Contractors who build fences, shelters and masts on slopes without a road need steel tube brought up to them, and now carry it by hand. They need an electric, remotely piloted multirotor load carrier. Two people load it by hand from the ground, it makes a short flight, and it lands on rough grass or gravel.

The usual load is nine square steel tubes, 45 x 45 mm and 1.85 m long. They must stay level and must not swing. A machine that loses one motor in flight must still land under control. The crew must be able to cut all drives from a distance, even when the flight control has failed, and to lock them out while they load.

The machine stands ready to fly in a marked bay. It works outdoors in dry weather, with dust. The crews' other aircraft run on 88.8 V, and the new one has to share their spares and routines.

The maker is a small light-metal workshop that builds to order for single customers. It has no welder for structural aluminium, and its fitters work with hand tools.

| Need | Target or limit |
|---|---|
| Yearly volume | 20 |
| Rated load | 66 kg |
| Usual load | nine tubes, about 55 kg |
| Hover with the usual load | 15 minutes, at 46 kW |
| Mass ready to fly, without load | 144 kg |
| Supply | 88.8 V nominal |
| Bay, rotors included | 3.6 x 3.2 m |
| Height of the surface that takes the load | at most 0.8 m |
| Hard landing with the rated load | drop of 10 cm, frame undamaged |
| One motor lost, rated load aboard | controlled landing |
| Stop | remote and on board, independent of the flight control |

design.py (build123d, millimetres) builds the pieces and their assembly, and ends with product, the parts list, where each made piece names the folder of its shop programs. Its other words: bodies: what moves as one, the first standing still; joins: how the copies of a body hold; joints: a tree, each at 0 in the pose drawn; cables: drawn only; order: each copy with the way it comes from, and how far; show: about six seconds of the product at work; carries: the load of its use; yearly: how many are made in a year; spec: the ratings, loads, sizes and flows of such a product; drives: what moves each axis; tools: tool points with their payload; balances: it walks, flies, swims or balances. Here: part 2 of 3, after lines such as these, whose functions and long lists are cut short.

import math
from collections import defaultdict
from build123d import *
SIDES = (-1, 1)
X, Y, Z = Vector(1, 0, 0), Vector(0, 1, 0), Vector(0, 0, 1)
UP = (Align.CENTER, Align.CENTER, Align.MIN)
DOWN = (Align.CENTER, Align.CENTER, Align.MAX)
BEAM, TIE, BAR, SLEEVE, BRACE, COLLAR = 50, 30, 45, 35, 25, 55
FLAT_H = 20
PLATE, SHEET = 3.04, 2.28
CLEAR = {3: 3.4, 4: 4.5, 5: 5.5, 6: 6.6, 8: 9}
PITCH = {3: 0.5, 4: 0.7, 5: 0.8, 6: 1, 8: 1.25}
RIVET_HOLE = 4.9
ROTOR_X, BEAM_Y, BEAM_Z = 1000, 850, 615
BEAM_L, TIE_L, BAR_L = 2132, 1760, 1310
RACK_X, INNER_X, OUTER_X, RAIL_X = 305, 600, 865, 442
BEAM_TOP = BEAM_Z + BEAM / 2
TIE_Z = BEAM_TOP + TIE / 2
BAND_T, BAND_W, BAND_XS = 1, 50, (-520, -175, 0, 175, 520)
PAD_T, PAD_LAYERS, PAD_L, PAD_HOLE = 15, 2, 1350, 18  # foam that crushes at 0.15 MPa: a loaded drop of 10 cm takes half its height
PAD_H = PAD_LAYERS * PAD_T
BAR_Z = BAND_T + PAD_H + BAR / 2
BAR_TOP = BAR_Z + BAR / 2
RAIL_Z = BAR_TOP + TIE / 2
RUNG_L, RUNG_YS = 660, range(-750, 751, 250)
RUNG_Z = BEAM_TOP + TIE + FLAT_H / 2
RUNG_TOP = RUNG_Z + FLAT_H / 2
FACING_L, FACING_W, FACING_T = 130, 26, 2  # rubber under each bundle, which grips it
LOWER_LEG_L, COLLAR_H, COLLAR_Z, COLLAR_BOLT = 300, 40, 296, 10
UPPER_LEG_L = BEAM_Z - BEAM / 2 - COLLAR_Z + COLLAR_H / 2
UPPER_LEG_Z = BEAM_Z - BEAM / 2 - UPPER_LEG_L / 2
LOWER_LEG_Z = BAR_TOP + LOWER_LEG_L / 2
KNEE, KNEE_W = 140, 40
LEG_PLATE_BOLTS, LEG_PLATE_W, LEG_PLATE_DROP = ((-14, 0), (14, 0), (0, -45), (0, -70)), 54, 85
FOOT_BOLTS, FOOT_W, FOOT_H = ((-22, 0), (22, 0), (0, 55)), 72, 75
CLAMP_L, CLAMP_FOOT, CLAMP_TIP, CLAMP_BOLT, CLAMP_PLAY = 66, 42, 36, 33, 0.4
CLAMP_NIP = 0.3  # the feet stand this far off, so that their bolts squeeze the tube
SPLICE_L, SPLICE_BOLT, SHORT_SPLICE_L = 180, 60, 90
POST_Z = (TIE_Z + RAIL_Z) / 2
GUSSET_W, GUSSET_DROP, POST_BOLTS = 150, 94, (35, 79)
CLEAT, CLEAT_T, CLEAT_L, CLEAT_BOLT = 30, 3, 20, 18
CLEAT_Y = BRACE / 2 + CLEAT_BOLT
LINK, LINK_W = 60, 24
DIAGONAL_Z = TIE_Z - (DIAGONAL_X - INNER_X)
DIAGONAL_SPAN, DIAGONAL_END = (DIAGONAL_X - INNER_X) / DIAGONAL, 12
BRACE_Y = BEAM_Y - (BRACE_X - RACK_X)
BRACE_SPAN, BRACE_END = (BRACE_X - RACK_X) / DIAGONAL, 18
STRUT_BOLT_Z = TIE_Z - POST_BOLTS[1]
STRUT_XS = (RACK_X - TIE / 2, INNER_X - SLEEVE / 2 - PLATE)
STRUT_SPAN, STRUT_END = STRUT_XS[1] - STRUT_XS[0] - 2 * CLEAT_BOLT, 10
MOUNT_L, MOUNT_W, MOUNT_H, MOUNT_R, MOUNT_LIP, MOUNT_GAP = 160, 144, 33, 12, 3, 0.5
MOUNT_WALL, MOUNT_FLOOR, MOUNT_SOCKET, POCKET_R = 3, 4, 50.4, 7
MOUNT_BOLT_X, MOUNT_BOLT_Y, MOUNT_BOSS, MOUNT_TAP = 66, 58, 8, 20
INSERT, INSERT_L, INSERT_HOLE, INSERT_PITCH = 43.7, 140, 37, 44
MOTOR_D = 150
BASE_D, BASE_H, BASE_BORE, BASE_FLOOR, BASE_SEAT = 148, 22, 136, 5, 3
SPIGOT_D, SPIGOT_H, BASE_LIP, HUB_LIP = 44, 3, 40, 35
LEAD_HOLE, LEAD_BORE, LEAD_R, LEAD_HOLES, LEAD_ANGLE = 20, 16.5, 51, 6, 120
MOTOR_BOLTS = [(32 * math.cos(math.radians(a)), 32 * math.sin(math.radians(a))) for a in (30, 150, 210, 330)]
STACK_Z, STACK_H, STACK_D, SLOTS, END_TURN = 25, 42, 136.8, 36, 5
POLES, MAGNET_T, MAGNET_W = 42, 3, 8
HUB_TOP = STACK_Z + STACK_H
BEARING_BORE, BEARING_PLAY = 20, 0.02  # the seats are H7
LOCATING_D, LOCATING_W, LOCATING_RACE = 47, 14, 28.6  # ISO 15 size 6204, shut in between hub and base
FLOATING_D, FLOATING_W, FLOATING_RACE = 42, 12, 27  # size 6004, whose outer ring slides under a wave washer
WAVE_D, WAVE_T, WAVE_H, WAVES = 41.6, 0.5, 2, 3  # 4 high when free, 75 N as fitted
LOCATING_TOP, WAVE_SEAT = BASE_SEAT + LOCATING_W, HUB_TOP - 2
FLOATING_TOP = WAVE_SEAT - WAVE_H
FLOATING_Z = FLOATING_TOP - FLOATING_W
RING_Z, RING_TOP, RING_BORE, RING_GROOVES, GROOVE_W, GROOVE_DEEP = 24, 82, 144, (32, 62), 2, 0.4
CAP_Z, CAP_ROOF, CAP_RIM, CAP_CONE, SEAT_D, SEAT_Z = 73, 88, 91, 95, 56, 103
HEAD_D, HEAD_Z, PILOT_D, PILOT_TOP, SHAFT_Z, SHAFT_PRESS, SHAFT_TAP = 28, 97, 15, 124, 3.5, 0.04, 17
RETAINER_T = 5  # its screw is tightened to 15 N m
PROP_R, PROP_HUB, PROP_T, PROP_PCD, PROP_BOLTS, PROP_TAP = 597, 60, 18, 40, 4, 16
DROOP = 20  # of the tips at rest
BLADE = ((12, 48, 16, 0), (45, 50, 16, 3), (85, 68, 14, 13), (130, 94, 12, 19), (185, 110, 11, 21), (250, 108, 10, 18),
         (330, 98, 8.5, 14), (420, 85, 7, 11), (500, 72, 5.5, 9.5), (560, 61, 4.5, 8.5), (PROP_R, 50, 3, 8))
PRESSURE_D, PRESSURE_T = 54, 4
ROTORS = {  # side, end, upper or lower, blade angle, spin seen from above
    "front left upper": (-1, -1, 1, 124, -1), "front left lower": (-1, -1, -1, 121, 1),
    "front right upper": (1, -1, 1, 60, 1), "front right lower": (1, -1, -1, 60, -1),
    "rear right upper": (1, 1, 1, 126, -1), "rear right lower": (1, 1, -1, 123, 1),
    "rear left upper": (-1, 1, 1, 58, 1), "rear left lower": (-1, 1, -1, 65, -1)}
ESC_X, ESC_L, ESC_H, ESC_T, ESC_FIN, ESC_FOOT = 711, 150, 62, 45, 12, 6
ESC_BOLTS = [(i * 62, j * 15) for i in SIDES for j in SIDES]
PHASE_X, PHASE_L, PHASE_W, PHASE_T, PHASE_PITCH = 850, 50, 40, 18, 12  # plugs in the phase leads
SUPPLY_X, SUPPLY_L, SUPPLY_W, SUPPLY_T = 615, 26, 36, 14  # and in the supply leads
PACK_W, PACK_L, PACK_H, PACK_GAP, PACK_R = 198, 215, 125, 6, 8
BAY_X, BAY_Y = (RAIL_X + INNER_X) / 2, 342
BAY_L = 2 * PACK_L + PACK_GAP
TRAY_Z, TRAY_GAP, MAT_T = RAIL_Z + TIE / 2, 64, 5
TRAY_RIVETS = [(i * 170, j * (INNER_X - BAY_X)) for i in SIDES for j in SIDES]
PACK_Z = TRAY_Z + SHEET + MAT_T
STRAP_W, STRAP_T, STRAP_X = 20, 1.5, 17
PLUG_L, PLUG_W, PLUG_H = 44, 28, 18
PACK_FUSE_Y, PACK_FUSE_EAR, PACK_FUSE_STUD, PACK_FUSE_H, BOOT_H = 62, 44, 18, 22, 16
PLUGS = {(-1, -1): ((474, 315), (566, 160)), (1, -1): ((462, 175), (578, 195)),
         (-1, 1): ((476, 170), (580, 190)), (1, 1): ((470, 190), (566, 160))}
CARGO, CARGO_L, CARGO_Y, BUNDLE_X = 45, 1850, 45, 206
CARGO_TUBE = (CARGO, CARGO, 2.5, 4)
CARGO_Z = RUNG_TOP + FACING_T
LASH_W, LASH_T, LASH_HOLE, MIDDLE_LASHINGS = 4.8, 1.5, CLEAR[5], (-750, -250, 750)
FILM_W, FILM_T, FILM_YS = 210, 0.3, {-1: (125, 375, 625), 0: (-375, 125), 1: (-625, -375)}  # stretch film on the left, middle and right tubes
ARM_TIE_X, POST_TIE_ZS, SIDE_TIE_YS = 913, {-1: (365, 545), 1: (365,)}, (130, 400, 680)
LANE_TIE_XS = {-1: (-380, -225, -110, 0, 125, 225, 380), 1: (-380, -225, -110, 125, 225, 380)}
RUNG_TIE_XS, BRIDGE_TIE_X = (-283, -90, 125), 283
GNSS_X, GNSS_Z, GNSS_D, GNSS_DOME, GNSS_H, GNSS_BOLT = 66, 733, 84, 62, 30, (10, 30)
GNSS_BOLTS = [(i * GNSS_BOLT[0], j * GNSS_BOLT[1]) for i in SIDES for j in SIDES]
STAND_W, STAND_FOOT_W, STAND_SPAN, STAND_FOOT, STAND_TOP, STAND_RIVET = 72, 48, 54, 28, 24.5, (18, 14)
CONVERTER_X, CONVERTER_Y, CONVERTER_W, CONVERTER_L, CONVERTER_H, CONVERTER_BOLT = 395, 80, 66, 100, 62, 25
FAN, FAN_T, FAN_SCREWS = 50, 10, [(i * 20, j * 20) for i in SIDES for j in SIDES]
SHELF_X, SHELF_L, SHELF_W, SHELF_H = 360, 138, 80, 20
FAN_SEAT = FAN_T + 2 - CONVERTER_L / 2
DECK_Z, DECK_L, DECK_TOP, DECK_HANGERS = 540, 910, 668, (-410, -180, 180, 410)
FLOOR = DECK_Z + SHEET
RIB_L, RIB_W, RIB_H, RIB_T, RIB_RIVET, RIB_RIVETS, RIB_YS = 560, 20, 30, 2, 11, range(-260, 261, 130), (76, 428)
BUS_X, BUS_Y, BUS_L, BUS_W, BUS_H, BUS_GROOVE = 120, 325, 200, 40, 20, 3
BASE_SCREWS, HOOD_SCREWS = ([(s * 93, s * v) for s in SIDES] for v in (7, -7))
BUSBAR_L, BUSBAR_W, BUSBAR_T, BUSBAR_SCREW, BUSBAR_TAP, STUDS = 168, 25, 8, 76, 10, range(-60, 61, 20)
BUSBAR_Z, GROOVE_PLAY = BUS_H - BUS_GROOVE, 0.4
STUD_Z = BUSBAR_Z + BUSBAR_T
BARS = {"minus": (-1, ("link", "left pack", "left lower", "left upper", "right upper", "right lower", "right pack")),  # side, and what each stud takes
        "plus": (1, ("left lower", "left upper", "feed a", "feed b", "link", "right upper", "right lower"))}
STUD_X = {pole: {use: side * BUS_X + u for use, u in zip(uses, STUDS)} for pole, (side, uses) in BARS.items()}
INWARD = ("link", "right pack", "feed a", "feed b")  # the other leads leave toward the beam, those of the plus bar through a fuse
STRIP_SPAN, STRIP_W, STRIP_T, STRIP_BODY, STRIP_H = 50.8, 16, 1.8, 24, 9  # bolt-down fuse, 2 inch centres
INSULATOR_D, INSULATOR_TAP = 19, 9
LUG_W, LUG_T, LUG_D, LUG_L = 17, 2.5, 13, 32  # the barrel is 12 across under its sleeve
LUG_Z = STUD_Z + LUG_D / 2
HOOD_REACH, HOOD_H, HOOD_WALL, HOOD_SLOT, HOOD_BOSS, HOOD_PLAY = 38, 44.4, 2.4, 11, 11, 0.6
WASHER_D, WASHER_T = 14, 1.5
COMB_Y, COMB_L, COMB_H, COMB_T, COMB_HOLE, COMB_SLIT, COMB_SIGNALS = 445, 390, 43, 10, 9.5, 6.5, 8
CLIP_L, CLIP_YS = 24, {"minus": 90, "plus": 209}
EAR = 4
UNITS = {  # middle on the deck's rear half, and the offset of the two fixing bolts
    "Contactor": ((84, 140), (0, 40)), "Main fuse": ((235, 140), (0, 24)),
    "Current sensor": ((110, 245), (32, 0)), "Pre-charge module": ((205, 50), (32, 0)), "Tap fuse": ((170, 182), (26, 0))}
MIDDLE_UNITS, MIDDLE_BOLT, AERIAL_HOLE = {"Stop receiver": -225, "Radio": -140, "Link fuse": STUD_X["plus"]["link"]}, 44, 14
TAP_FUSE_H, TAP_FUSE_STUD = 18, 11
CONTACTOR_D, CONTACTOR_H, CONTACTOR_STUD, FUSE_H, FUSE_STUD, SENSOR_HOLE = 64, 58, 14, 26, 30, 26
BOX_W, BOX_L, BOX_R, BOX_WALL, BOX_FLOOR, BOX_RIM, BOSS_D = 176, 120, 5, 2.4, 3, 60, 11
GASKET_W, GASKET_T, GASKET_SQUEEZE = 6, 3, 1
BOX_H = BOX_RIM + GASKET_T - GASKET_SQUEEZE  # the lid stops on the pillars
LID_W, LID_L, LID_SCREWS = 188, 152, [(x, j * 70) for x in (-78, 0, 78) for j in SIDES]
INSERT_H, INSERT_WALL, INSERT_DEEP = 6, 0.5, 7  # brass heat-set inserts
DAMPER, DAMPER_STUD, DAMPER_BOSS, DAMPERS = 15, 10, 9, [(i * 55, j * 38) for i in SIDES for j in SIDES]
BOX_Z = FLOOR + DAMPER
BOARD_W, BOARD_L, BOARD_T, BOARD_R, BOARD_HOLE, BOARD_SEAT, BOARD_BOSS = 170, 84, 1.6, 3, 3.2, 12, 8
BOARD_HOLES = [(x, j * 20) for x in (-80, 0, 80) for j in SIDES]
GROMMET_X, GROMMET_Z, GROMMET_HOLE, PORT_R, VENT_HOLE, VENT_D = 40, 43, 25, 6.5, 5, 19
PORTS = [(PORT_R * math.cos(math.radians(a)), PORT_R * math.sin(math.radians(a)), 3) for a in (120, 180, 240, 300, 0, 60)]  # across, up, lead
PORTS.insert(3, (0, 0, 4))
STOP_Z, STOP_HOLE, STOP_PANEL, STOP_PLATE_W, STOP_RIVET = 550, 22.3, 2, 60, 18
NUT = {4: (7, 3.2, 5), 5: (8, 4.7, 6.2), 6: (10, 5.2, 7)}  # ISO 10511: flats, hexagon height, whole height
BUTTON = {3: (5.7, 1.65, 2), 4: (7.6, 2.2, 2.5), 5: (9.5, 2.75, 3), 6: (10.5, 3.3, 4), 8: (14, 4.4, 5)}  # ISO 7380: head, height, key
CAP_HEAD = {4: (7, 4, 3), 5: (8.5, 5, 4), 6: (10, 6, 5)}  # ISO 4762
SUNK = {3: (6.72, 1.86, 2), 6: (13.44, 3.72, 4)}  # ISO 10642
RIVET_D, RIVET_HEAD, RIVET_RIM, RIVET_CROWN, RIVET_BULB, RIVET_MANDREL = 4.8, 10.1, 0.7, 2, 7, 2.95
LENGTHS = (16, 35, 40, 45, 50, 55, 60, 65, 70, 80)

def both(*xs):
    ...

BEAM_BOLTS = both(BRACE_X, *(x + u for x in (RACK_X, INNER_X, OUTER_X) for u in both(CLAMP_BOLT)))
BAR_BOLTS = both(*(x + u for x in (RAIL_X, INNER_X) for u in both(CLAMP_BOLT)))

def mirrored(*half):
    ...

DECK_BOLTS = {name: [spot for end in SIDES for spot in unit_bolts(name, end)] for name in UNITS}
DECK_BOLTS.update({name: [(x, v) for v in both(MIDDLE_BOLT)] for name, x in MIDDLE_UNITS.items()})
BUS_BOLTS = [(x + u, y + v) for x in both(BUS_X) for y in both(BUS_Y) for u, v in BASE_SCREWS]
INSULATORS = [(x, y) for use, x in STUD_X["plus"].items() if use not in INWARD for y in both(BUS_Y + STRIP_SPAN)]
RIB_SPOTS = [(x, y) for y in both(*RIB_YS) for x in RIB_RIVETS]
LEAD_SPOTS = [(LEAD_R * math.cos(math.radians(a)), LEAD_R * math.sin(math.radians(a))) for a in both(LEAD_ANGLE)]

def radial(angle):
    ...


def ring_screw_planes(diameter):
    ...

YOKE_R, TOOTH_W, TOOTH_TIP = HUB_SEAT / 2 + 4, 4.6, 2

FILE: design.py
def make_stator_winding():
    with BuildPart() as coil:
        with BuildSketch(Plane.YZ.offset(YOKE_R + 0.3)):
            with Locations((0, STACK_Z + STACK_H / 2)):
                Rectangle(TOOTH_W + 4.4, STACK_H + 2 * END_TURN - 2)
                Rectangle(TOOTH_W, STACK_H, mode=Mode.SUBTRACT)
        extrude(amount=STACK_D / 2 - TOOTH_TIP - YOKE_R - 0.8)
    with BuildPart() as winding:
        with BuildSketch(Plane.XY.offset(STACK_Z - END_TURN)):
            Circle(YOKE_R + 9)  # the ring of phase connections
            Circle(YOKE_R + 1, mode=Mode.SUBTRACT)
        extrude(amount=2)
        with PolarLocations(0, SLOTS):
            add(coil.part)
    return winding.part


def make_magnet_ring():
    outer = RING_BORE / 2 - 0.05
    with BuildPart() as magnets:
        with BuildSketch(Plane.XY.offset(STACK_Z)):
            Circle(outer)
            Circle(outer - 0.8, mode=Mode.SUBTRACT)
            with PolarLocations(outer - MAGNET_T, POLES):
                Rectangle(MAGNET_T - 0.4, MAGNET_W, align=(Align.MIN, Align.CENTER))
        extrude(amount=STACK_H)
    return magnets.part


def outer_ring(d, width, race):
    with BuildPart() as piece:
        Cylinder(d / 2, width, align=UP)
        chamfer(piece.edges().filter_by(GeomType.CIRCLE), 0.3)
        Hole(race / 2 + 0.1)
    return piece.part


def inner_ring(width, race):
    with BuildPart() as piece:
        Cylinder(race / 2, width, align=UP)
        Hole(BEARING_BORE / 2)
    return piece.part


def make_locating_outer_ring():
    return outer_ring(LOCATING_D, LOCATING_W, LOCATING_RACE)


def make_locating_inner_ring():
    return inner_ring(LOCATING_W, LOCATING_RACE)


def make_floating_outer_ring():
    return outer_ring(FLOATING_D, FLOATING_W, FLOATING_RACE)


def make_floating_inner_ring():
    return inner_ring(FLOATING_W, FLOATING_RACE)


def wave_edge(d):
    rise = (WAVE_H - WAVE_T) / 2
    return Edge.make_spline([radial(a) * (d / 2) + Z * rise * (1 + math.cos(math.radians(WAVES * a))) for a in range(0, 360, 10)], periodic=True)


def make_wave_washer():
    with BuildPart() as washer:
        extrude(Face.make_surface_from_curves(wave_edge(HUB_LIP), wave_edge(WAVE_D)), amount=WAVE_T, dir=Z)
    return washer.part


def blade_section(radius, chord, thick, angle, spin):
    """An aerofoil across X whose nose leads toward spin x Y; it fills out to an oval at the root."""
    foil = min(1, (radius - BLADE[0][0]) / 120)
    lag, hang = 0.12 * (chord - BLADE[0][1]), DROOP * (radius / PROP_R) ** 2
    turn, points = math.radians(angle), []
    for k in range(16):
        c, s = math.cos(k * math.pi / 8), math.sin(k * math.pi / 8)
        u, v = chord / 2 * c - lag, thick / 2 * s * (1 + 0.5 * foil * c) + 0.035 * chord * foil * (s * s - 0.5)
        points.append((radius, spin * (u * math.cos(turn) - v * math.sin(turn)), u * math.sin(turn) + v * math.cos(turn) - hang))
    return Wire([Edge.make_spline(points, periodic=True, parameters=list(range(17)))])


def propeller(spin):
    blade = Solid.make_loft([blade_section(*row, spin) for row in BLADE])
    with BuildPart() as prop:
        Cylinder(PROP_HUB / 2, PROP_T)
        with PolarLocations(0, 2):
            add(blade)
        Cylinder(PILOT_D / 2, 2 * PROP_T, mode=Mode.SUBTRACT)
        with PolarLocations(PROP_PCD / 2, PROP_BOLTS):
            Cylinder(3.1, 2 * PROP_T, mode=Mode.SUBTRACT)
    return prop.part


def make_propeller_ccw():
    return propeller(1)


def make_propeller_cw():
    return propeller(-1)


ESC_ROOM, ESC_BASE = (104, 54, 26), 2


def make_controller_case():
    with BuildPart() as case:
        with BuildSketch():
            RectangleRounded(ESC_L, ESC_H, 4)
        extrude(amount=ESC_T)
        with Locations((0, 0, ESC_T)):
            with GridLocations(11, 0, 10, 1):
                Box(7, ESC_H, ESC_FIN, align=DOWN, mode=Mode.SUBTRACT)
            with Locations(*ESC_BOLTS):
                CounterBoreHole(CLEAR[4] / 2, 6.5, ESC_T - ESC_FOOT)
        Box(*ESC_ROOM, align=UP, mode=Mode.SUBTRACT)
    return case.part


def make_controller_base():  # seals the case on the side of the beam
    with BuildPart() as base:
        Box(*ESC_ROOM[:2], ESC_BASE, align=UP)
    return base.part


def make_controller_board():
    length, width, height = ESC_ROOM
    with BuildPart() as board:
        with Locations((0, 0, height - 2.3)):
            with Locations((14, 0)):
                with GridLocations(12, 26, 6, 2):
                    Box(10, 12, 2.3, align=UP)  # transistors, against the finned wall
            Box(length - 1, width - 1, 2, align=DOWN)
        with Locations((-28, 0, height - 12)):
            with GridLocations(0, 17, 1, 3):
                Cylinder(8, 36, rotation=(0, 90, 0))  # link capacitors
        with Locations((22, 0, height - 4.3)):
            Box(12, 12, 1.6, align=DOWN)
    return board.part


# ---------------------------------------------------------------- bought: packs, straps and electrical units

def make_battery_pack():
    with BuildPart() as pack:
        Box(PACK_W, PACK_L, PACK_H, align=UP)
        fillet(pack.edges(), PACK_R)
        with BuildSketch(Plane.YZ):  # the sleeve draws in between the two cell stacks
            with Locations((0, PACK_H / 2)):
                Rectangle(PACK_L + 2, PACK_H + 2)
                RectangleRounded(PACK_L - 3, PACK_H - 3, PACK_R, mode=Mode.SUBTRACT)
        extrude(amount=1.5, both=True, mode=Mode.SUBTRACT)
    return pack.part


def make_power_plug():
    with BuildPart() as plug:
        with BuildSketch(Plane.XZ):
            with Locations((0, PLUG_H / 2)):
                RectangleRounded(PLUG_W, PLUG_H, 5)
        extrude(amount=PLUG_L / 2, both=True)
        with BuildSketch(Plane.XZ):
            with Locations((0, PLUG_H / 2)):
                Rectangle(PLUG_W, PLUG_H)
                RectangleRounded(PLUG_W - 2, PLUG_H - 2, 4, mode=Mode.SUBTRACT)
        extrude(amount=0.5, both=True, mode=Mode.SUBTRACT)
    return plug.part


def loop(inside, corner, thickness, width):  # a tie's head and a strap's overlap are left off
    """A closed band round an outline in XZ."""
    with BuildPart() as band:
        with BuildSketch(Plane.XZ) as section:
            Polygon(*inside, align=None)
            fillet(section.vertices(), corner)
            hollow = section.sketch_local
            offset(amount=thickness)
            add(hollow, mode=Mode.SUBTRACT)
        extrude(amount=width / 2, both=True)
    return band.part


def make_long_strap():
    top, middle = SHEET + MAT_T + PACK_H, (PACK_L + PACK_GAP) / 2
    hump = [(middle + 30, top), (middle + 12, top + STRAP_T), (middle - 12, top + STRAP_T), (middle - 30, top)]
    half = [(BAY_L / 2 - 6, 0), (BAY_L / 2, 8), (BAY_L / 2, top - 4), (BAY_L / 2 - 4, top), *hump]
    return loop(mirrored(*half), 2, STRAP_T, STRAP_W)


def make_cross_strap():
    top = SHEET + MAT_T + PACK_H
    half = [(INNER_X - BAY_X + TIE / 2, -TIE), (PACK_W / 2 + 0.1, -1), (PACK_W / 2, top - 4), (PACK_W / 2 - 4, top)]
    return loop(mirrored(*half), 2, STRAP_T, STRAP_W)


def make_ground_band():
    return loop(mirrored((BAR / 2, 0), (BAR / 2, PAD_H + BAR)), 0.1, BAND_T, BAND_W)


BUNDLE_TOP = [(1.5 * CARGO, CARGO - 1.5), (CARGO / 2 - 1.5, 2 * CARGO + 0.8)]


def make_bundle_lashing():
    return loop(mirrored((1.5 * CARGO, -FLAT_H - FACING_T), *BUNDLE_TOP), 1, LASH_T, LASH_W)


def make_single_lashing():
    return loop(mirrored((CARGO / 2, -FLAT_H - FACING_T), (CARGO / 2, CARGO)), 0.1, LASH_T, LASH_W)


def make_bundle_film():  # its creases are left off
    return loop(mirrored((1.5 * CARGO, 0), *BUNDLE_TOP), 1, FILM_T, FILM_W)


def make_single_film():
    return loop(mirrored((CARGO / 2, 0), (CARGO / 2, CARGO)), CARGO_TUBE[3], FILM_T, FILM_W)


def make_arm_tie():
    half = [(BEAM / 2, -BEAM / 2), (BEAM / 2 + 15, -11), (BEAM / 2 + 19.5, 0), (BEAM / 2 + 15, 11), (BEAM / 2, BEAM / 2)]
    return loop(mirrored(*half), 0.1, LASH_T, LASH_W)


def make_post_tie():
    return loop(mirrored((2, -43), (11, -37), (SLEEVE / 2, -BRACE / 2), (SLEEVE / 2, BRACE / 2), (11, 37), (2, 43)), 0.1, LASH_T, LASH_W)


def make_side_tie():
    return loop(mirrored((2, -TIE / 2 - 20), (11.5, -TIE / 2 - 13), (TIE / 2, -TIE / 2), (TIE / 2, TIE / 2)), 0.1, LASH_T, LASH_W)


def make_lane_tie():
    half = [(BEAM / 2, -BEAM / 2), (BEAM / 2, BEAM / 2)]
    return loop([*half, (-BEAM / 2, BEAM / 2), (-58.5, 12.5), (-62, 3), (-62, -21), (-59, -BEAM / 2)], 0.1, LASH_T, LASH_W)


def make_rung_tie():
    rung = [(TIE / 2, FLAT_H / 2), (-TIE / 2, FLAT_H / 2), (-TIE / 2, -FLAT_H / 2)]
    return loop([*rung, (6, -60), (33, -55), (35.5, -48)], 0.1, LASH_T, LASH_W)


def make_bridge_tie():
    return loop(mirrored((TIE / 2, -FLAT_H / 2), (44, -7.5), (54.5, -2), (44, 3.5), (TIE / 2, FLAT_H / 2)), 0.1, LASH_T, LASH_W)


def make_receiver():
    with BuildPart() as dome:
        Cylinder(GNSS_D / 2, 9, align=UP)
        fillet(dome.edges().filter_by(GeomType.CIRCLE), 3)
        with Locations((0, 0, 9)):
            Cone(GNSS_DOME / 2 + 3, GNSS_DOME / 2 - 2, GNSS_H - 9, align=UP)
        fillet(dome.edges().group_by(Axis.Z)[-1], 8)
        with Locations(*GNSS_BOLTS):
            Cylinder(2, 7, align=UP, mode=Mode.SUBTRACT)
    return dome.part


def make_converter():
    with BuildPart() as case:
        with BuildSketch(Plane.XZ):
            with Locations((0, CONVERTER_H / 2)):
                RectangleRounded(CONVERTER_W, CONVERTER_H, 7)
        extrude(amount=CONVERTER_L / 2, both=True)
        with BuildSketch(Plane.XZ.offset(CONVERTER_L / 2)):
            with Locations((0, CONVERTER_H / 2)):
                RectangleRounded(FAN + 4, FAN + 4, 6)
        extrude(amount=-FAN_T - 2, mode=Mode.SUBTRACT)
        with Locations(*[Plane(origin=(u, FAN_SEAT, CONVERTER_H / 2 + v), z_dir=Y) for u, v in FAN_SCREWS]):
            Cylinder(1.5, 8, align=UP, mode=Mode.SUBTRACT)
        with GridLocations(0, 2 * CONVERTER_BOLT, 1, 2):
            Cylinder(2, 8, align=UP, mode=Mode.SUBTRACT)
    return case.part


def make_converter_grille():
    with BuildPart() as grille:
        with BuildSketch():
            RectangleRounded(FAN + 3.6, FAN + 3.6, 6)
            with Locations(*FAN_SCREWS):
                Circle(CLEAR[3] / 2, mode=Mode.SUBTRACT)
        extrude(amount=FAN_T)
        with BuildSketch(Plane.XY.offset(FAN_T)):
            for r in (22, 15):
                Circle(r)
                Circle(r - 4.5, mode=Mode.SUBTRACT)
            with PolarLocations(0, 2, 45, 90, endpoint=True):
                Rectangle(FAN, 2.5, mode=Mode.SUBTRACT)
        extrude(amount=2 - FAN_T, mode=Mode.SUBTRACT)
    return grille.part


def ears(u, v, hole=CLEAR[4]):
    with BuildSketch() as flange:
        SlotCenterToCenter(2 * math.hypot(u, v), 14, rotation=90 * bool(v))
        with Locations((u, v), (-u, -v)):
            Circle(hole / 2, mode=Mode.SUBTRACT)
    return flange.sketch


def make_contactor():
    with BuildPart() as unit:
        Cylinder(CONTACTOR_D / 2, CONTACTOR_H, align=UP)
        fillet(unit.edges().group_by(Axis.Z)[-1], 4)
        extrude(ears(*UNITS["Contactor"][1]), amount=EAR)
        with Locations(*[(x, 0, CONTACTOR_H) for x in both(CONTACTOR_STUD)]):
            Cylinder(10, BOOT_H, align=UP)  # terminals under their boots
    return unit.part


def make_main_fuse():
    with BuildPart() as unit:
        Box(2 * FUSE_STUD + 26, 30, FUSE_H, align=UP)
        fillet(unit.edges().filter_by(Axis.Z), 5)
        extrude(ears(*UNITS["Main fuse"][1]), amount=EAR)
        with Locations((0, 0, FUSE_H)):
            Box(34, 22, 9, align=UP)
            with GridLocations(2 * FUSE_STUD, 0, 2, 1):
                Cylinder(10, BOOT_H, align=UP)
    return unit.part


def make_tap_fuse():
    with BuildPart() as unit:
        Box(36, 18, TAP_FUSE_H, align=UP)
        fillet(unit.edges().filter_by(Axis.Z), 3)
        extrude(ears(*UNITS["Tap fuse"][1]), amount=EAR)
    return unit.part


def fuse_holder(hole, ear):
    with BuildPart() as unit:
        Box(26, 2 * PACK_FUSE_STUD + 30, PACK_FUSE_H, align=UP)
        fillet(unit.edges().filter_by(Axis.Z), 5)
        extrude(ears(0, PACK_FUSE_EAR, hole), amount=ear)
        with Locations(*[(0, y, PACK_FUSE_H) for y in both(PACK_FUSE_STUD)]):
            Cylinder(9, BOOT_H, align=UP)  # terminals under their boots
    return unit.part


def make_pack_fuse():
    return fuse_holder(RIVET_HOLE, SHEET)


def make_link_fuse():
    return fuse_holder(CLEAR[4], EAR)


def make_branch_fuse():
    with BuildPart() as fuse:
        with BuildSketch():
            SlotCenterToCenter(STRIP_SPAN, STRIP_W)
            with GridLocations(STRIP_SPAN, 0, 2, 1):
                Circle(CLEAR[6] / 2, mode=Mode.SUBTRACT)
        extrude(amount=STRIP_T)
        with Locations((0, 0, STRIP_T / 2)):
            Box(STRIP_BODY, STRIP_W + 2, STRIP_H)
    return fuse.part


def make_insulator():
    with BuildPart() as insulator:
        Cylinder(INSULATOR_D / 2, STUD_Z, align=UP)
        chamfer(insulator.edges().filter_by(GeomType.CIRCLE), 1)
        with Locations(Plane.XY.offset(STUD_Z), Plane.YX):
            Hole(3, INSULATOR_TAP)
    return insulator.part


def flat_plug(length, width, thickness):
    with BuildPart() as plug:
        with BuildSketch(Plane.YZ):
            with Locations((0, thickness / 2)):
                RectangleRounded(width, thickness, 5)
        extrude(amount=length / 2, both=True)
    return plug.part


def make_phase_plug():
    return flat_plug(PHASE_L, PHASE_W, PHASE_T)


def make_supply_plug():
    return flat_plug(SUPPLY_L, SUPPLY_W, SUPPLY_T)


def make_spring_washer():  # pressed flat
    with BuildPart() as washer:
        Cylinder(WASHER_D / 2, WASHER_T, align=UP)
        Hole(3.2)
    return washer.part


def make_current_sensor():
    with BuildPart() as unit:
        Box(46, 16, LUG_Z + 22, align=UP)
        fillet(unit.edges().filter_by(Axis.Y).group_by(Axis.Z)[-1], 8)
        extrude(ears(*UNITS["Current sensor"][1]), amount=EAR)
        with Locations(Plane(origin=(0, 0, LUG_Z), z_dir=Y)):
            Hole(SENSOR_HOLE / 2)
    return unit.part


def make_precharge_module():
    with BuildPart() as unit:
        Box(48, 36, 26, align=UP)
        fillet(unit.edges().filter_by(Axis.Z), 3)
        extrude(ears(*UNITS["Pre-charge module"][1]), amount=EAR)
    return unit.part


def make_radio():
    with BuildPart() as unit:
        Box(46, 70, 20, align=UP)
        fillet(unit.edges().filter_by(Axis.Z), 4)
        extrude(ears(0, MIDDLE_BOLT), amount=EAR)
        Cylinder(5, 90, align=DOWN)  # aerial, through the deck
        fillet(unit.edges().group_by(Axis.Z)[0], 4)
    return unit.part


def make_cable_lug():
    with BuildPart() as lug:
        with BuildSketch():
            with Locations((3, 0)):
                RectangleRounded(22, LUG_W, 5)
            Circle(3.2, mode=Mode.SUBTRACT)
        extrude(amount=LUG_T)
        with BuildSketch(Plane.YZ.offset(11)):
            with Locations((0, LUG_D / 2)):
                Circle(LUG_D / 2 - 0.1)
        extrude(amount=LUG_L - 11)
    return lug.part


def make_damper():
    with BuildPart() as damper:
        Cylinder(DAMPER / 2, DAMPER, align=UP)
        with Locations((0, 0, -DAMPER_STUD)):
            Cylinder(2, DAMPER_STUD + DAMPER + INSERT_H, align=UP)
    return damper.part


def grommet(hole, ports, panel, flange, lip):
    """The panel's outer face lies at z = 0; ports are x, y and diameter."""
    with BuildPart() as piece:
        with Locations((0, 0, lip / 2), (0, 0, -panel - lip / 2)):
            Cylinder(flange / 2, lip)
        fillet(piece.edges(), 0.4 * lip)
        Cylinder(hole / 2, panel, align=DOWN)
        for x, y, d in ports:
            with Locations((x, y)):
                Hole(d / 2)
    return piece.part


def make_box_grommet():
    return grommet(GROMMET_HOLE, PORTS, BOX_WALL, GROMMET_HOLE + 4, 2)


def make_motor_grommet():
    return grommet(LEAD_HOLE, [(0, 0, LEAD_BORE)], MOUNT_FLOOR + BASE_FLOOR, LEAD_HOLE + 3, 1.5)


def make_box_vent():
    with BuildPart() as vent:
        Cylinder(VENT_D / 2, 0.3, align=UP)
    return vent.part


def make_stop_body():
    with BuildPart() as body:
        Cylinder(29.5 / 2, 11, align=UP)
        fillet(body.edges().group_by(Axis.Z)[-1], 1.2)
        Cylinder(11, 13, align=DOWN)
        with Locations((0, 0, 11)):
            Hole(9.15, 6)
    return body.part


def make_stop_head():
    with BuildPart() as head:
        with Locations((0, 0, 20)):
            Cylinder(15, 19, align=UP)
        fillet(head.edges().group_by(Axis.Z)[-1], 9.5)
        with Locations((0, 0, 10)):
            Cylinder(9, 12, align=UP)
    return head.part


def make_stop_nut():
    with BuildPart() as nut:
        with BuildSketch(Plane.XY.offset(-STOP_PANEL)):
            Circle(14.5)
            with PolarLocations(14.5, 12):
                Circle(1.45, mode=Mode.SUBTRACT)
            Circle(11, mode=Mode.SUBTRACT)
        extrude(amount=-6)
    return nut.part


def make_stop_contacts():
    with BuildPart() as contacts:
        with Locations((0, 0, -13)):
            Box(29.5, 29.5, 6, align=DOWN)
            Box(20, 38, 34, align=DOWN)
    return contacts.part


# ---------------------------------------------------------------- fasteners

def make_screw(standard, d, length):
    head, height, key = {"ISO7380": BUTTON, "ISO4762": CAP_HEAD, "ISO10642": SUNK}[standard][d]
    top = 0 if standard == "ISO10642" else height
    crown = {"ISO7380": [(head / 2, 0), (head / 2, 0.15 * height), (0.42 * head, 0.55 * height), (0.27 * head, height)],
             "ISO4762": [(head / 2, 0), (head / 2, 0.9 * height), (0.45 * head, height)], "ISO10642": [(head / 2, 0)]}[standard]
    with BuildPart() as screw:
        with BuildSketch(Plane.XZ):
            Polygon((0, -length), (0.4 * d, -length), (d / 2, 0.1 * d - length), (d / 2, top - height), *crown, (0, top), align=None)
        revolve(axis=Axis.Z)
        with BuildSketch(Plane.XY.offset(top)):
            RegularPolygon(key / 2, 6, major_radius=False)
        extrude(amount=-0.55 * height, mode=Mode.SUBTRACT)
    return screw.part


def make_lock_nut(d):
    flats, body, height = NUT[d]
    with BuildPart() as nut:
        with BuildSketch():
            RegularPolygon(flats / 2, 6, major_radius=False)
        extrude(amount=body)
        Cylinder(0.46 * flats, height, align=UP)
        Hole(d / 2)
    return nut.part


def make_insert(d):
    with BuildPart() as insert:
        Cylinder(d / 2 + INSERT_WALL, INSERT_H, align=DOWN)
        Hole(d / 2)
    return insert.part


def make_rivet(grip):  # the stub of the steel mandrel is drawn as one with the body
    bore, tail = RIVET_MANDREL / 2, -grip - RIVET_D
    with BuildPart() as rivet:
        with BuildSketch(Plane.XZ):
            with BuildLine():
                Polyline((RIVET_HEAD / 2, RIVET_RIM), (RIVET_HEAD / 2, 0), (RIVET_D / 2, 0), (RIVET_D / 2, -grip), (RIVET_BULB / 2, -grip - 1),
                         (RIVET_BULB / 2, -grip - 3), (RIVET_D / 2, tail), (bore, tail - 2), (0, tail - 2),
                         (0, RIVET_RIM), (bore, RIVET_RIM), (bore, RIVET_CROWN))
                RadiusArc((bore, RIVET_CROWN), (RIVET_HEAD / 2, RIVET_RIM), RIVET_HEAD)
            make_face()
        revolve(axis=Axis.Z)
    return rivet.part


# ---------------------------------------------------------------- places and order of assembly

places, bodies, joins, order = defaultdict(list), defaultdict(list), [], []


def at(x, y, z, up=Z, along=None):
    """A piece's place: its origin, and where its Z and X point."""
    return Plane(origin=(x, y, z), z_dir=up, x_dir=along if along is not None else X if abs(Vector(up).X) < 0.5 else Y).location


def way_of(place, way):
    return [round(v, 4) + 0 for v in Plane(place).from_local_coords(way) - place.position]


def copy(name, place, body=None):
    places[name].append(place)
    label = f"{name}-{len(places[name])}"
    if body:
        bodies[body].append(label)
    return label


def fit(name, spots, way=Z, travel=60, steps=order, body=None):
    """Puts copies in their places, each from its own direction way."""
    labels, by_way = [], defaultdict(list)
    for place in spots if isinstance(spots, list) else [spots]:
        labels.append(copy(name, place, body))
        by_way[tuple(way_of(place, way))].append(labels[-1])
    steps.extend({"put": group, "from": list(direction), "travel": travel} for direction, group in by_way.items())
    return labels if isinstance(spots, list) else labels[0]


def together(labels, place, way=Z, travel=60, steps=order):
    steps.append({"put": labels, "from": way_of(place, way), "travel": travel})
    return labels


def wrap(name, spots):
    labels = [copy(name, place) for place in spots]
    order.append({"put": labels, "in_place": "wound"})
    return labels


def bolts(d, grip, heads, steps=order, reach=3):
    """Through bolts with locking nuts; heads are the places of their heads."""
    length = next(n for n in LENGTHS if n >= grip + NUT[d][2] + 1.5 * PITCH[d])
    fit(f"Bolt M{d}x{length}", heads, Z, length + 3, steps)
    fit(f"Lock nut M{d}", [place * at(0, 0, -grip, -Z) for place in heads], Z, length - grip + reach, steps)


def lock(screws, into):
    """Screws that go into a tapped piece with medium thread locker."""
    joins.extend([screw, into, "glue"] for screw in screws)


def bond(name, spots, into, way=Z, travel=30, steps=order):
    """Pieces that are glued into or onto another."""
    labels = fit(name, spots, way, travel, steps)
    joins.extend([label, into, "glue"] for label in labels)
    return labels


CORNERS = [(s, e) for e in SIDES for s in SIDES]


def plate_pair(name, depth, spots):
    """Plates on both faces of a joint; spots are places in the joint's middle plane."""
    fit(name, [place * Pos(Z=depth / 2) for place in spots], Z, 15)
    fit(name, [place * Pos(Z=-depth / 2 - PLATE) for place in spots], -Z, 15)


def sleeved_joint(sleeve, depth, spots, plates):
    fit(sleeve, [place * Pos(Z=-depth / 2) for place in spots], Z, depth + 3)
    for name, middles in plates.items():
        plate_pair(name, depth, middles)
    bolts(6, depth + 2 * PLATE, [place * Pos(Z=depth / 2 + PLATE) for place in spots])


# The two end frames
ground_bars = fit("Ground bar", [at(0, e * BEAM_Y, BAR_Z) for e in SIDES])
fit("Lower leg", [at(s * RACK_X, e * BEAM_Y, LOWER_LEG_Z, X, Z) for s, e in CORNERS], X, 20)
sleeved_joint("Short crush sleeve", BAR, [at(s * RACK_X + u, e * BEAM_Y, BAR_Z + v, Y * e) for s, e in CORNERS for u, v in FOOT_BOLTS],
              {"Foot plate": [at(s * RACK_X, e * BEAM_Y, BAR_Z, -Y) for s, e in CORNERS]})
fit("Short crush sleeve", [at(s * (RACK_X - BAR / 2), e * BEAM_Y, COLLAR_Z + v, X * s) for s, e in CORNERS for v in both(COLLAR_BOLT)], Z, BAR + 3)
fit("Upper leg", [at(s * RACK_X, e * BEAM_Y, UPPER_LEG_Z, X, Z) for s, e in CORNERS], X, 110)
fit("Leg collar", [at(s * RACK_X, e * BEAM_Y, COLLAR_Z, X, Z) for s, e in CORNERS], X, UPPER_LEG_L + 5)
bolts(6, COLLAR, [at(s * (RACK_X + COLLAR / 2), e * BEAM_Y, COLLAR_Z + v, X * s) for s, e in CORNERS for v in both(COLLAR_BOLT)])
beams = {-1: fit("Front beam", at(0, -BEAM_Y, BEAM_Z)), 1: fit("Rear beam", at(0, BEAM_Y, BEAM_Z))}
sleeved_joint("Long crush sleeve", BEAM,
              [at(s * (RACK_X + u), e * BEAM_Y, BEAM_Z + v, Y * e) for s, e in CORNERS for u, v in (*LEG_PLATE_BOLTS, (KNEE, 0), (0, -KNEE))],
              {"Leg plate": [at(s * RACK_X, e * BEAM_Y, BEAM_Z, -Y) for s, e in CORNERS],
               "Knee brace": [at(s * RACK_X, e * BEAM_Y, BEAM_Z - KNEE, Y * -s, X * s) for s, e in CORNERS]})
inserts = fit("Beam insert", [at(s * (BEAM_L - INSERT_L) / 2, e * BEAM_Y, BEAM_Z, Y, X * s) for s, e in CORNERS], X, INSERT_L + 5)
joins += [[insert, beams[e], "glue"] for insert, (s, e) in zip(inserts, CORNERS)]
fit("Bar pillar", [at(x, e * BEAM_Y, BAR_TOP) for e in SIDES for x in BAR_BOLTS], travel=BAR)
fit("Beam pillar", [at(x, e * BEAM_Y, BEAM_TOP) for e in SIDES for x in BEAM_BOLTS], travel=BEAM)

# Rails and ties, with their sleeves slid on beforehand
tubes = {}
hangers = {s: [at(s * (RACK_X + TIE / 2), y, TIE_Z, X * s) for y in DECK_HANGERS] for s in SIDES}
for name, sleeve, x, z in [("Outer rail", "Long sleeve", s * INNER_X, RAIL_Z) for s in SIDES] + [
        ("Inner tie", "Long sleeve", -INNER_X, TIE_Z), ("Red inner tie", "Long sleeve", INNER_X, TIE_Z),
        ("Outer tie", "Short sleeve", -OUTER_X, TIE_Z), ("Red outer tie", "Short sleeve", OUTER_X, TIE_Z)]:
    aside = []
    tubes[x, z] = fit(name, at(x, 0, z, Z, Y), steps=aside)
    group = tubes[x, z].lower() + " with sleeve"
    bond("Tie pillar", [at(x - TIE / 2, y, z, -X) for y in both(SPLICE_BOLT if sleeve == "Long sleeve" else CLEAT_Y)], tubes[x, z], steps=aside)
    fit(sleeve, at(x, 0, z, Z, Y), X, TIE_L / 2 + SPLICE_L, aside)
    order += [{"group": group, "steps": aside}, {"put": ["@" + group], "from": [0, 0, 1], "travel": 40}]
for s in SIDES:
    tubes[s * RAIL_X, RAIL_Z] = fit("Inner rail", at(s * RAIL_X, 0, RAIL_Z, Z, Y), travel=40)
    tubes[s * RACK_X, TIE_Z] = fit("Rack tie", at(s * RACK_X, 0, TIE_Z, Z, Y * s), travel=40)
    bond("Rack pillar", [at(s * RACK_X, y, TIE_Z + v * TIE / 2, Z * v) for ys, v in ((RUNG_YS, 1), (both(BRACE_Y), -1)) for y in ys], tubes[s * RACK_X, TIE_Z])
    bond("Rack pillar", hangers[s], tubes[s * RACK_X, TIE_Z])

for level, depth in ((RAIL_Z, BAR), (TIE_Z, BEAM)):
    seats = [at(x, e * BEAM_Y, z - TIE / 2) for x, z in tubes if z == level for e in SIDES]
    fit("Tube clamp", seats, travel=40)
    bolts(5, depth + CLAMP_NIP + SHEET, [seat * Pos(u, 0, CLAMP_NIP + SHEET) for seat in seats for u in both(CLAMP_BOLT)])
    for seat in seats:
        fit("Rack rivet" if abs(seat.position.X) == RACK_X else "Tie rivet", seat * Pos(Z=TIE + SHEET), travel=15)
for e, above in zip(SIDES, ground_bars):
    for layer in reversed(range(PAD_LAYERS)):
        above, = bond("Ground pad", [at(0, e * BEAM_Y, BAND_T + layer * PAD_T)], above, -Z, 20)
bands = wrap("Ground band", [at(x, e * BEAM_Y, BAND_T, Z, Y) for e in SIDES for x in BAND_XS])
joins += [[band, ground_bars[k // len(BAND_XS)], "tie"] for k, band in enumerate(bands)]

# Equipment deck, middle posts, diagonals and corner braces
deck = fit("Deck", at(0, 0, DECK_Z), -Z, 40)
bolts(5, TIE + SHEET, [head for s in SIDES for head in hangers[s]])
fit("Deck rib", [at(0, e * (y + RIB_RIVET), DECK_Z, -Z, X * e) for y in RIB_YS for e in SIDES], travel=20)
fit("Tie rivet", [at(x, y, FLOOR) for x, y in RIB_SPOTS], travel=15)
posts = fit("Middle post", [at(s * INNER_X, 0, POST_Z, X * s, Z) for s in SIDES], Z, 100)
fit("Post pillar", [at(s * (INNER_X + SLEEVE / 2), 0, z - v * drop, X * s) for s in SIDES for z, v in ((TIE_Z, 1), (RAIL_Z, -1)) for drop in POST_BOLTS], travel=40)
fit("Diagonal pillar", [at(s * INNER_X, BRACE / 2, DIAGONAL_Z, Y) for s in SIDES], travel=30)
plate_pair("Post gusset", SLEEVE, [at(s * INNER_X, 0, z, X, Y * v) for s in SIDES for z, v in ((TIE_Z, 1), (RAIL_Z, -1))])
gusset_face = INNER_X - SLEEVE / 2 - PLATE
gusset_bolts = [(s, y, z - v * drop) for s in SIDES for z, v in ((TIE_Z, 1), (RAIL_Z, -1))
                for y, drop in [(y, 0) for y in both(SPLICE_BOLT)] + [(0, drop) for drop in POST_BOLTS]]
bolts(5, SLEEVE + 2 * PLATE, [at(s * gusset_face, y, z, X * -s) for s, y, z in gusset_bolts if (s, z) != (1, STRUT_BOLT_Z)])
for s in SIDES:
    slant, aside, group = at(s * INNER_X, 0, DIAGONAL_Z, Y * -s, X * s + Z), [], f"diagonal {'right' if s > 0 else 'left'}"
    fit("Side diagonal", slant, steps=aside)
    fit("Diagonal pillar", [slant * Pos(u, 0, BRACE / 2) for u in (LINK, DIAGONAL_SPAN)], Z, 30, aside)
    for e in SIDES:
        fit("Cleat", at(s * (OUTER_X - SLEEVE / 2), e * BRACE / 2, TIE_Z, X * -s, Z * (s * e)), Y, 20, aside)
    bolts(5, BRACE + 2 * CLEAT_T, [slant * Pos(DIAGONAL_SPAN, 0, BRACE / 2 + CLEAT_T)], aside)
    order += [{"group": group, "steps": aside}, {"put": ["@" + group], "from": [0, 1, 0], "travel": 150}]
    bolts(5, CLEAT_T + SLEEVE, [at(s * (OUTER_X + SLEEVE / 2), e * CLEAT_Y, TIE_Z, X * s) for e in SIDES])
    plate_pair("Link plate", BRACE, [slant])
    bolts(5, BRACE + 2 * PLATE, [slant * Pos(u, 0, BRACE / 2 + PLATE) for u in (0, LINK)])
lines = [at(s * RACK_X, e * BRACE_Y, BEAM_TOP, Z, X * s + Y * e) for s, e in CORNERS]
for line, (s, e) in zip(lines, CORNERS):
    lying, aside = line * at(0, 0, FLAT_H / 2, Z * (s * e)), []
    brace = fit("Corner brace", lying, steps=aside)
    bond("Rung pillar", [lying * Pos(u, 0, FLAT_H / 2) for u in (LINK, BRACE_SPAN)], brace, steps=aside)
    order.append({"group": brace.lower() + " with pillars", "steps": aside})
    together(["@" + order[-1]["group"]], line, X, 10)
fit("Link plate", [line * Pos(Z=-PLATE) for line in lines], -Z, 15)
for u, top, under in ((BRACE_SPAN, FLAT_H, BEAM), (LINK, FLAT_H, PLATE), (0, TIE, PLATE)):
    bolts(5, top + under, [line * Pos(u, 0, top) for line in lines])

# Motors, each built on its half of the mount
drives, caps, mounts = {}, {}, {}
for name, (s, e, level, angle, spin) in ROTORS.items():
    half = at(s * ROTOR_X, e * BEAM_Y, BEAM_Z, Z * level, X * s)
    fixed = half * Pos(Z=MOUNT_H)
    turning = at(*fixed.position, Z * level, radial(angle))
    bell, motor = [], []  # the bell is balanced with putty in its cap before it goes on
    cap = fit("Rotor cap", turning, steps=bell, body=name)
    shaft = fit("Rotor shaft", turning, Z, 105, bell, name)
    band = fit("Rotor ring", turning, -Z, 80, bell, name)
    lock(fit("Screw M3x10", [turning * plane.location for plane in ring_screw_planes(MOTOR_D)], Z, 13, bell, name), cap)
    magnets = fit("Magnet ring", turning, -Z, 70, bell, name)
    hub = fit("Stator hub", fixed, steps=motor)
    fit("Wave washer", fixed * Pos(Z=FLOATING_TOP), -Z, HUB_TOP, motor)
    _, upper = together([copy("Floating outer ring", fixed * Pos(Z=FLOATING_Z)), copy("Floating inner ring", turning * Pos(Z=FLOATING_Z), name)], fixed, -Z, HUB_TOP, motor)
    stack, _ = together([copy("Stator stack", fixed), copy("Stator winding", fixed)], fixed, Z, 55, motor)
    together([f"@{name} bell"], fixed, Z, 75, motor)
    fit("Inner spacer", turning * Pos(Z=LOCATING_TOP), -Z, 55, motor, name)
    outer, lower = together([copy("Locating outer ring", fixed * Pos(Z=BASE_SEAT)), copy("Locating inner ring", turning * Pos(Z=BASE_SEAT), name)], fixed, -Z, 20, motor)
    joins += [[upper, shaft, "press"], [lower, shaft, "press"], [outer, hub, "glue"]]  # only the locating ring has retaining compound
    fit("Retainer", turning * Pos(Z=BASE_SEAT - RETAINER_T), -Z, 10, motor, name)
    lock(fit("Screw M8x16", [turning * at(0, 0, BASE_SEAT - RETAINER_T, -Z)], Z, 20, motor, name), shaft)
    fit("Motor base", fixed, -Z, 30, motor)
    mount = fit("Mount half", half, -Z, 10, motor)
    lock(fit("Screw M6x20", [half * at(x, y, BEAM / 2, -Z) for x, y in MOTOR_BOLTS], Z, 50, motor), hub)
    liner = fit("Motor grommet", at(s * (ROTOR_X + LEAD_SPOTS[1][0]), e * (BEAM_Y + level * LEAD_SPOTS[1][1]),
                                    BEAM_Z + level * (MOUNT_H + BASE_FLOOR), Z * level), -Z, 45, motor)
    order += [{"group": f"{name} bell", "steps": bell}, {"group": f"{name} motor", "steps": motor}]
    together([f"@{name} motor"], half, Z, 60)
    joins += [[shaft, cap, "press"], [band, cap, "glue"], [magnets, band, "glue"], [stack, hub, "glue"], [mount, beams[e], "clamp"], [liner, mount, "snap"]]
    drives[name], caps[name], mounts[s, e, level] = (half, turning, stack, magnets), cap, mount
for name, (s, e, level, *_) in ROTORS.items():
    lock(fit("Screw M6x50", [drives[name][0] * Pos(x, MOUNT_BOLT_Y, MOUNT_H) for x in both(MOUNT_BOLT_X)], travel=55), mounts[s, e, -level])

# Controllers and buses
for s, e in CORNERS:
    for face in SIDES:
        seat = at(s * ESC_X, e * BEAM_Y + face * BEAM / 2, BEAM_Z, Y * face, X * s)
        together([copy("Controller case", seat), copy("Controller board", seat), copy("Controller base", seat)], seat, Z, 20)
        fit("Phase plug", seat * Pos(X=PHASE_X - ESC_X), travel=20)
        fit("Supply plug", seat * Pos(X=SUPPLY_X - ESC_X), Y * (s * face))
bolts(4, BEAM + 2 * ESC_FOOT, [at(s * (ESC_X + u), e * (BEAM_Y + BEAM / 2 + ESC_FOOT), BEAM_Z + v, Y * e) for s, e in CORNERS for u, v in ESC_BOLTS], reach=ESC_T)
buses = [at(s * BUS_X, e * BUS_Y, FLOOR) for s, e in CORNERS]
fit("Bus base", buses)
fit("Screw M4x12", [at(x, y, DECK_Z, -Z) for x, y in BUS_BOLTS], travel=15)
fit("Bus bar", [bus * Pos(Z=BUSBAR_Z + BUSBAR_T / 2) for bus in buses])
fit("Screw M4x16", [bus * Pos(u, 0, STUD_Z) for bus in buses for u in both(BUSBAR_SCREW)], travel=20)
fit("Insulator", [at(x, y, FLOOR) for x, y in INSULATORS])
fit("Screw M6x10", [at(x, y, DECK_Z, -Z) for x, y in INSULATORS], travel=15)


def fused(pole, use):
    return pole == "plus" and use not in INWARD


def screw_down(screw, spots):
    fit("Spring washer", spots, travel=15)
    fit(screw, [spot * Pos(Z=WASHER_T) for spot in spots], travel=15)


studs = [(at(x, e * BUS_Y, FLOOR + STUD_Z, Z, Y * (-e if use in INWARD else e)), fused(pole, use)) for e in SIDES for pole in BARS for use, x in STUD_X[pole].items()]
branches, plain = ([stud for stud, kind in studs if kind == wanted] for wanted in (True, False))
fit("Branch fuse", [stud * Pos(X=STRIP_SPAN / 2) for stud in branches], travel=20)
fit("Cable lug", plain + [stud * Pos(STRIP_SPAN, 0, STRIP_T) for stud in branches], travel=20)
screw_down("Screw M6x10", [stud * Pos(Z=LUG_T) for stud in plain] + [stud * Pos(Z=STRIP_T) for stud in branches])
screw_down("Screw M6x12", [stud * Pos(STRIP_SPAN, 0, STRIP_T + LUG_T) for stud in branches])
for name, (side, _) in zip(("Bus cover", "Fuse cover"), BARS.values()):
    fit(name, [at(side * BUS_X, e * BUS_Y, FLOOR, Z, X * e) for e in SIDES], travel=50)
fit("Screw M4x35", [bus * Pos(u, v, HOOD_H) for bus in buses for u, v in HOOD_SCREWS], travel=40)
for name, spots in (("Cable comb", [(0, COMB_Y)]), ("Cable clip", [(STUD_X[pole]["link"], y) for pole, y in CLIP_YS.items()])):
    bond(name, [at(x, e * y + COMB_T / 2, FLOOR, -Y) for x, y in spots for e in SIDES], deck, Y, 60)
for name, ((x, y), _) in UNITS.items():
    fit(name, [at(x, e * y, FLOOR) for e in SIDES])
for name, x in MIDDLE_UNITS.items():
    fit(name, at(x, 0, FLOOR), travel=100)
bolts(4, EAR + SHEET, [at(x, y, FLOOR + EAR) for spots in DECK_BOLTS.values() for x, y in spots])

# Avionics on their dampers: with 0.5 kg on them they resonate at 20 Hz upright and 12 Hz across, under the rotors' 40 to 52 Hz
box, tub = [], at(0, 0, BOX_Z)
housing = fit("Avionics box", tub, steps=box)
lid_inserts = fit("Insert M4", [tub * Pos(x, y, BOX_H) for x, y in LID_SCREWS], Z, 10, box)
foot_inserts = fit("Insert M4", [tub * at(x, y, 0, -Z) for x, y in DAMPERS], Z, 10, box)
board_inserts = fit("Insert M3", [tub * Pos(x, y, BOARD_SEAT) for x, y in BOARD_HOLES], Z, 10, box)
joins += [[label, housing, "press"] for label in lid_inserts + foot_inserts + board_inserts]
grommets = fit("Box grommet", [tub * at(s * GROMMET_X, e * (BOX_L / 2 + BOX_WALL), GROMMET_Z, Y * e) for s, e in CORNERS], Z, 10, box)
joins += [[label, housing, "snap"] for label in grommets]
bond("Box vent", [tub * at(BOX_W / 2 + BOX_WALL, 0, GROMMET_Z, X)], housing, Z, 10, box)
fit("Damper", [at(x, y, FLOOR) for x, y in DAMPERS], -Z, 10, box)
fit("Flight board", tub * Pos(Z=BOARD_SEAT), Z, 60, box)
fit("Screw M3x6", [tub * Pos(x, y, BOARD_SEAT + BOARD_T) for x, y in BOARD_HOLES], Z, 10, box)
order += [{"group": "avionics", "steps": box}, {"put": ["@avionics"], "from": [0, 0, 1], "travel": 30}]
fit("Lock nut M4", [at(x, y, DECK_Z, -Z) for x, y in DAMPERS], travel=15)

# Rack
rungs = dict(zip(RUNG_YS, fit("Rung", [at(0, y, RUNG_Z) for y in RUNG_YS])))
for y, rung in rungs.items():
    bond("Rung pillar", [at(x, y, RUNG_TOP) for x in both(RACK_X)], rung)
    bond("Rung facing", [at(x, y, RUNG_TOP) for x in (-BUNDLE_X, 0, BUNDLE_X)], rung)
bolts(5, FLAT_H + TIE, [at(x, y, RUNG_TOP) for y in RUNG_YS for x in both(RACK_X)])
strut, strut_seat, strut_x = [], STRUT_BOLT_Z + CLEAT_BOLT, sum(STRUT_XS) / 2
cross_strut = fit("Cross strut", at(strut_x, 0, strut_seat + FLAT_H / 2), steps=strut)
bond("Rung pillar", [at(strut_x + u, 0, strut_seat, -Z) for u in both(STRUT_SPAN / 2)], cross_strut, steps=strut)
fit("Cleat", [at(x, 0, strut_seat, -Z, Y * v) for x, v in zip(STRUT_XS, (1, -1))], Z, 20, strut)
bolts(5, FLAT_H + CLEAT_T, [at(strut_x + u, 0, strut_seat - CLEAT_T, -Z) for u in both(STRUT_SPAN / 2)], strut)
order += [{"group": "strut", "steps": strut}, {"put": ["@strut"], "path": [[0, 0, -100], [0, 200, 0], [700, 0, 0]]}]
bolts(5, CLEAT_T + SHEET, [at(STRUT_XS[0] + CLEAT_T, 0, STRUT_BOLT_Z, X)])
order[-1] = {"put": order[-1]["put"], "path": [[-15, 0, 0], [0, 30, 0], [0, 0, 200]]}  # the nut goes in beside the middle rung
bolts(5, CLEAT_T + SLEEVE + 2 * PLATE, [at(STRUT_XS[1] - CLEAT_T, 0, STRUT_BOLT_Z, -X)])
cover = []
lid = fit("Avionics lid", tub * Pos(Z=BOX_H), steps=cover)
bond("Lid gasket", [tub * Pos(Z=BOX_H - GASKET_T)], lid, -Z, 10, cover)
order += [{"group": "lid", "steps": cover}, {"put": ["@lid"], "path": [[0, 0, 15], [0, 100, 0], [0, 0, 150]]}]  # it comes and goes between the rungs
fit("Screw M4x8", [tub * Pos(x, y, BOX_H + SHEET) for x, y in LID_SCREWS], travel=12)

# Converters, receivers and stop switch
for y in both(CONVERTER_Y):
    fit("Converter shelf", at(-SHELF_X, y, BEAM_TOP, -Z, Y), Z, 330)
    fit("Rack rivet", [at(-RACK_X, y + v, BEAM_TOP - SHEET, -Z) for v in both(CONVERTER_BOLT)], travel=15)
    seat = at(-CONVERTER_X, y, BEAM_TOP)
    fan, aside = seat * at(0, FAN_SEAT, CONVERTER_H / 2, -Y), []
    converter = fit("Converter", seat, steps=aside)
    fit("Converter grille", fan, Z, 15, aside)
    lock(fit("Screw M3x16", [fan * Pos(u, v, FAN_T) for u, v in FAN_SCREWS], Z, 20, aside), converter)
    order.append({"group": converter.lower() + " with fan", "steps": aside})
    together(["@" + order[-1]["group"]], seat)
    lock(fit("Screw M4x8", [seat * at(0, v, -SHEET, -Z) for v in both(CONVERTER_BOLT)], travel=12), converter)
for e in SIDES:
    feet = [at(GNSS_X + s * STAND_SPAN / 2, e * BEAM_Y, BEAM_TOP, Z, X * s) for s in SIDES]
    fit("Receiver leg", feet)
    fit("Beam rivet", [foot * Pos(STAND_RIVET[0], v, PLATE) for foot in feet for v in both(STAND_RIVET[1])], travel=15)
    receiver = fit("Receiver", at(GNSS_X, e * BEAM_Y, GNSS_Z))
    lock(fit("Screw M4x8", [at(GNSS_X + u, e * BEAM_Y + v, GNSS_Z - PLATE, -Z) for u, v in GNSS_BOLTS], travel=12), receiver)
panel = at(0, BEAM_Y + BEAM / 2, STOP_Z, Y, -X)
fit("Stop plate", panel, travel=10)
fit("Beam rivet", [panel * Pos(u, BEAM_Z - STOP_Z, PLATE) for u in both(STOP_RIVET)], travel=15)
button = panel * Pos(Z=PLATE)
together([copy("Stop body", button), copy("Stop head", button, "stop head")], button, Z, 20)
fit("Stop nut", button * Pos(Z=STOP_PANEL - PLATE), -Z, 70)
fit("Stop contacts", button, -Z, 70)

# Battery bays
bays = [at(s * BAY_X, e * BAY_Y, TRAY_Z, Z, Y) for s, e in CORNERS]
trays = fit("Battery tray", bays, travel=20)
fit("Tie rivet", [bay * Pos(u, v, SHEET) for bay in bays for u, v in TRAY_RIVETS], travel=15)
holders = [at(s * RAIL_X, e * PACK_FUSE_Y, TRAY_Z) for s, e in CORNERS]
fit("Pack fuse", holders, travel=20)
fit("Tie rivet", [holder * Pos(0, v, SHEET) for holder in holders for v in both(PACK_FUSE_EAR)], travel=15)
mats = fit("Battery mat", [bay * Pos(Z=SHEET) for bay in bays], travel=20)
PACK_YS = [BAY_Y + v for v in both((PACK_L + PACK_GAP) / 2)]
pack_spots = [(s * BAY_X, e * y) for s, e in CORNERS for y in PACK_YS]
packs = fit("Battery pack", [at(x, y, PACK_Z) for x, y in pack_spots], travel=30)
cross_straps = wrap("Cross strap", [at(x, y, TRAY_Z) for x, y in pack_spots])
long_straps = wrap("Long strap", [bay * Pos(Y=v) for bay in bays for v in both(STRAP_X)])
plugs = fit("Power plug", [at(s * x, e * y, PACK_Z + PACK_H) for s, e in CORNERS for x, y in PLUGS[s, e]], travel=20)
for k, (tray, mat) in enumerate(zip(trays, mats)):
    joins.append([mat, tray, "glue"])
    for n in (2 * k, 2 * k + 1):
        joins += [[cross_straps[n], packs[n], "tie"], [cross_straps[n], tray, "tie"], [long_straps[n], tray, "tie"]]

# Ties that hold the harness to the frame
for (s, e), label in zip(CORNERS, wrap("Arm tie", [at(s * ARM_TIE_X, e * BEAM_Y, BEAM_Z, Z, Y) for s, e in CORNERS])):
    joins.append([label, beams[e], "tie"])
for e in SIDES:
    joins += [[label, beams[e], "tie"] for label in wrap("Lane tie", [at(x, e * BEAM_Y, BEAM_Z, Z, Y * e) for x in LANE_TIE_XS[e]])]
    joins += [[label, rungs[e * RUNG_YS[-1]], "tie"] for label in wrap("Rung tie", [at(x, e * RUNG_YS[-1], RUNG_Z, Z, Y * e) for x in RUNG_TIE_XS])]
joins += [[label, rungs[0], "tie"] for label in wrap("Bridge tie", [at(BRIDGE_TIE_X, 0, RUNG_Z, Z, Y)])]
for s, post in zip(SIDES, posts):
    joins += [[label, post, "tie"] for label in wrap("Post tie", [at(s * INNER_X, 0, z, Y) for z in POST_TIE_ZS[s]])]
joins += [[label, tubes[-INNER_X, TIE_Z], "tie"] for label in wrap("Side tie", [at(-INNER_X, y, TIE_Z) for y in both(*SIDE_TIE_YS)])]

# Propellers
for name, (s, e, level, angle, spin) in ROTORS.items():
    turning = drives[name][1]
    middle = (turning * Pos(Z=SEAT_Z + PROP_T / 2)).position
    fit("Propeller CCW" if spin > 0 else "Propeller CW", at(*middle, Z, radial(angle)), Z * level, 30, body=name)
    fit("Pressure plate", turning * Pos(Z=SEAT_Z + PROP_T), travel=10, body=name)
    heads = [turning * Pos(Z=SEAT_Z + PROP_T + PRESSURE_T) * spot for spot in PolarLocations(PROP_PCD / 2, PROP_BOLTS)]
    lock(fit("Screw M6x35", heads, travel=40, body=name), caps[name])

# Cargo: each lashing is drawn up to 100 N, so that every tube holds over 3 g lengthwise (friction 0.6 on the rubber facings).
# They go round the tubes and through the rungs; only their hold on the rungs is listed
for u, v in ((-1, 0), (0, 0), (1, 0), (0, 1)):
    fit("Cargo tube", [at(s * BUNDLE_X + u * CARGO, CARGO_Y, CARGO_Z + (v + 0.5) * CARGO, Z, Y) for s in SIDES])
fit("Cargo tube", at(0, CARGO_Y, CARGO_Z + CARGO / 2, Z, Y))
for s, ys in FILM_YS.items():
    wrap("Bundle film" if s else "Single film", [at(s * BUNDLE_X, y, CARGO_Z) for y in ys])
for s in SIDES:
    for lashing, y in zip(wrap("Bundle lashing", [at(s * BUNDLE_X, y, CARGO_Z) for y in RUNG_YS]), RUNG_YS):
        joins.append([lashing, rungs[y], "tie"])
for lashing, y in zip(wrap("Single lashing", [at(0, y, CARGO_Z) for y in MIDDLE_LASHINGS]), MIDDLE_LASHINGS):
    joins.append([lashing, rungs[y], "tie"])

# ---------------------------------------------------------------- harness
# Traction rail: four pairs of 12S 36 Ah packs in series, 88.8 V (100.8 V full), 560 A in hover with the rated load and 1200 A at the peak.
#   Each pair: two plugs with 25 mm2 leads, a 300 A fuse between its packs, 35 mm2 feeds, then the 600 A fuse, contactor and current
#   sensor of its end, and that end's bus. Links join the two buses, the plus one through a 300 A fuse. No pole is tied to the frame.
#   Each motor: a 200 A fuse on the bus, 25 mm2 leads and a plug to its own 200 A controller; three 16 mm2 phase leads and a
#   thermistor lead, through one plug. Each controller's signal lead carries throttle, enable and CAN (speed, volts, heat, faults).
# Avionics rails: at each end a 5 A tap fuse feeds the pre-charge module and an isolated converter, 12 V 10 A. The flight board joins
#   the two through 2 A fuses and diodes. It makes 3.3 V, and 5 V four times: for the autopilot, the radio, and each end's receiver,
#   current sensor and isolated pack CAN. The two receivers give position and, as a moving-baseline pair, heading; there is no compass.
# Contactors: each has a circuit of its own, from its end's converter through a 5 A fuse, one contact of the stop button and one relay of
#   the stop receiver. The autopilot can only close it, once the pre-charge module reports the bus full; it then holds itself in by its
#   auxiliary contact, which also shows a weld. They close one after the other (3.8 A for 0.13 s); either alone bears a landing.
# Stop: the pilot's own stop transmitter, from a distance, or the button, which is the lock-out for loading and is not for use near turning
#   rotors. Either breaks both circuits without the autopilot, and takes the enable from all eight controllers even if a contactor is welded.
# The motors have no brakes or encoders; each converter feeds its own fan.
# A lead of several cores (signal, CAN, 12 V) is drawn as one cable

cables = []
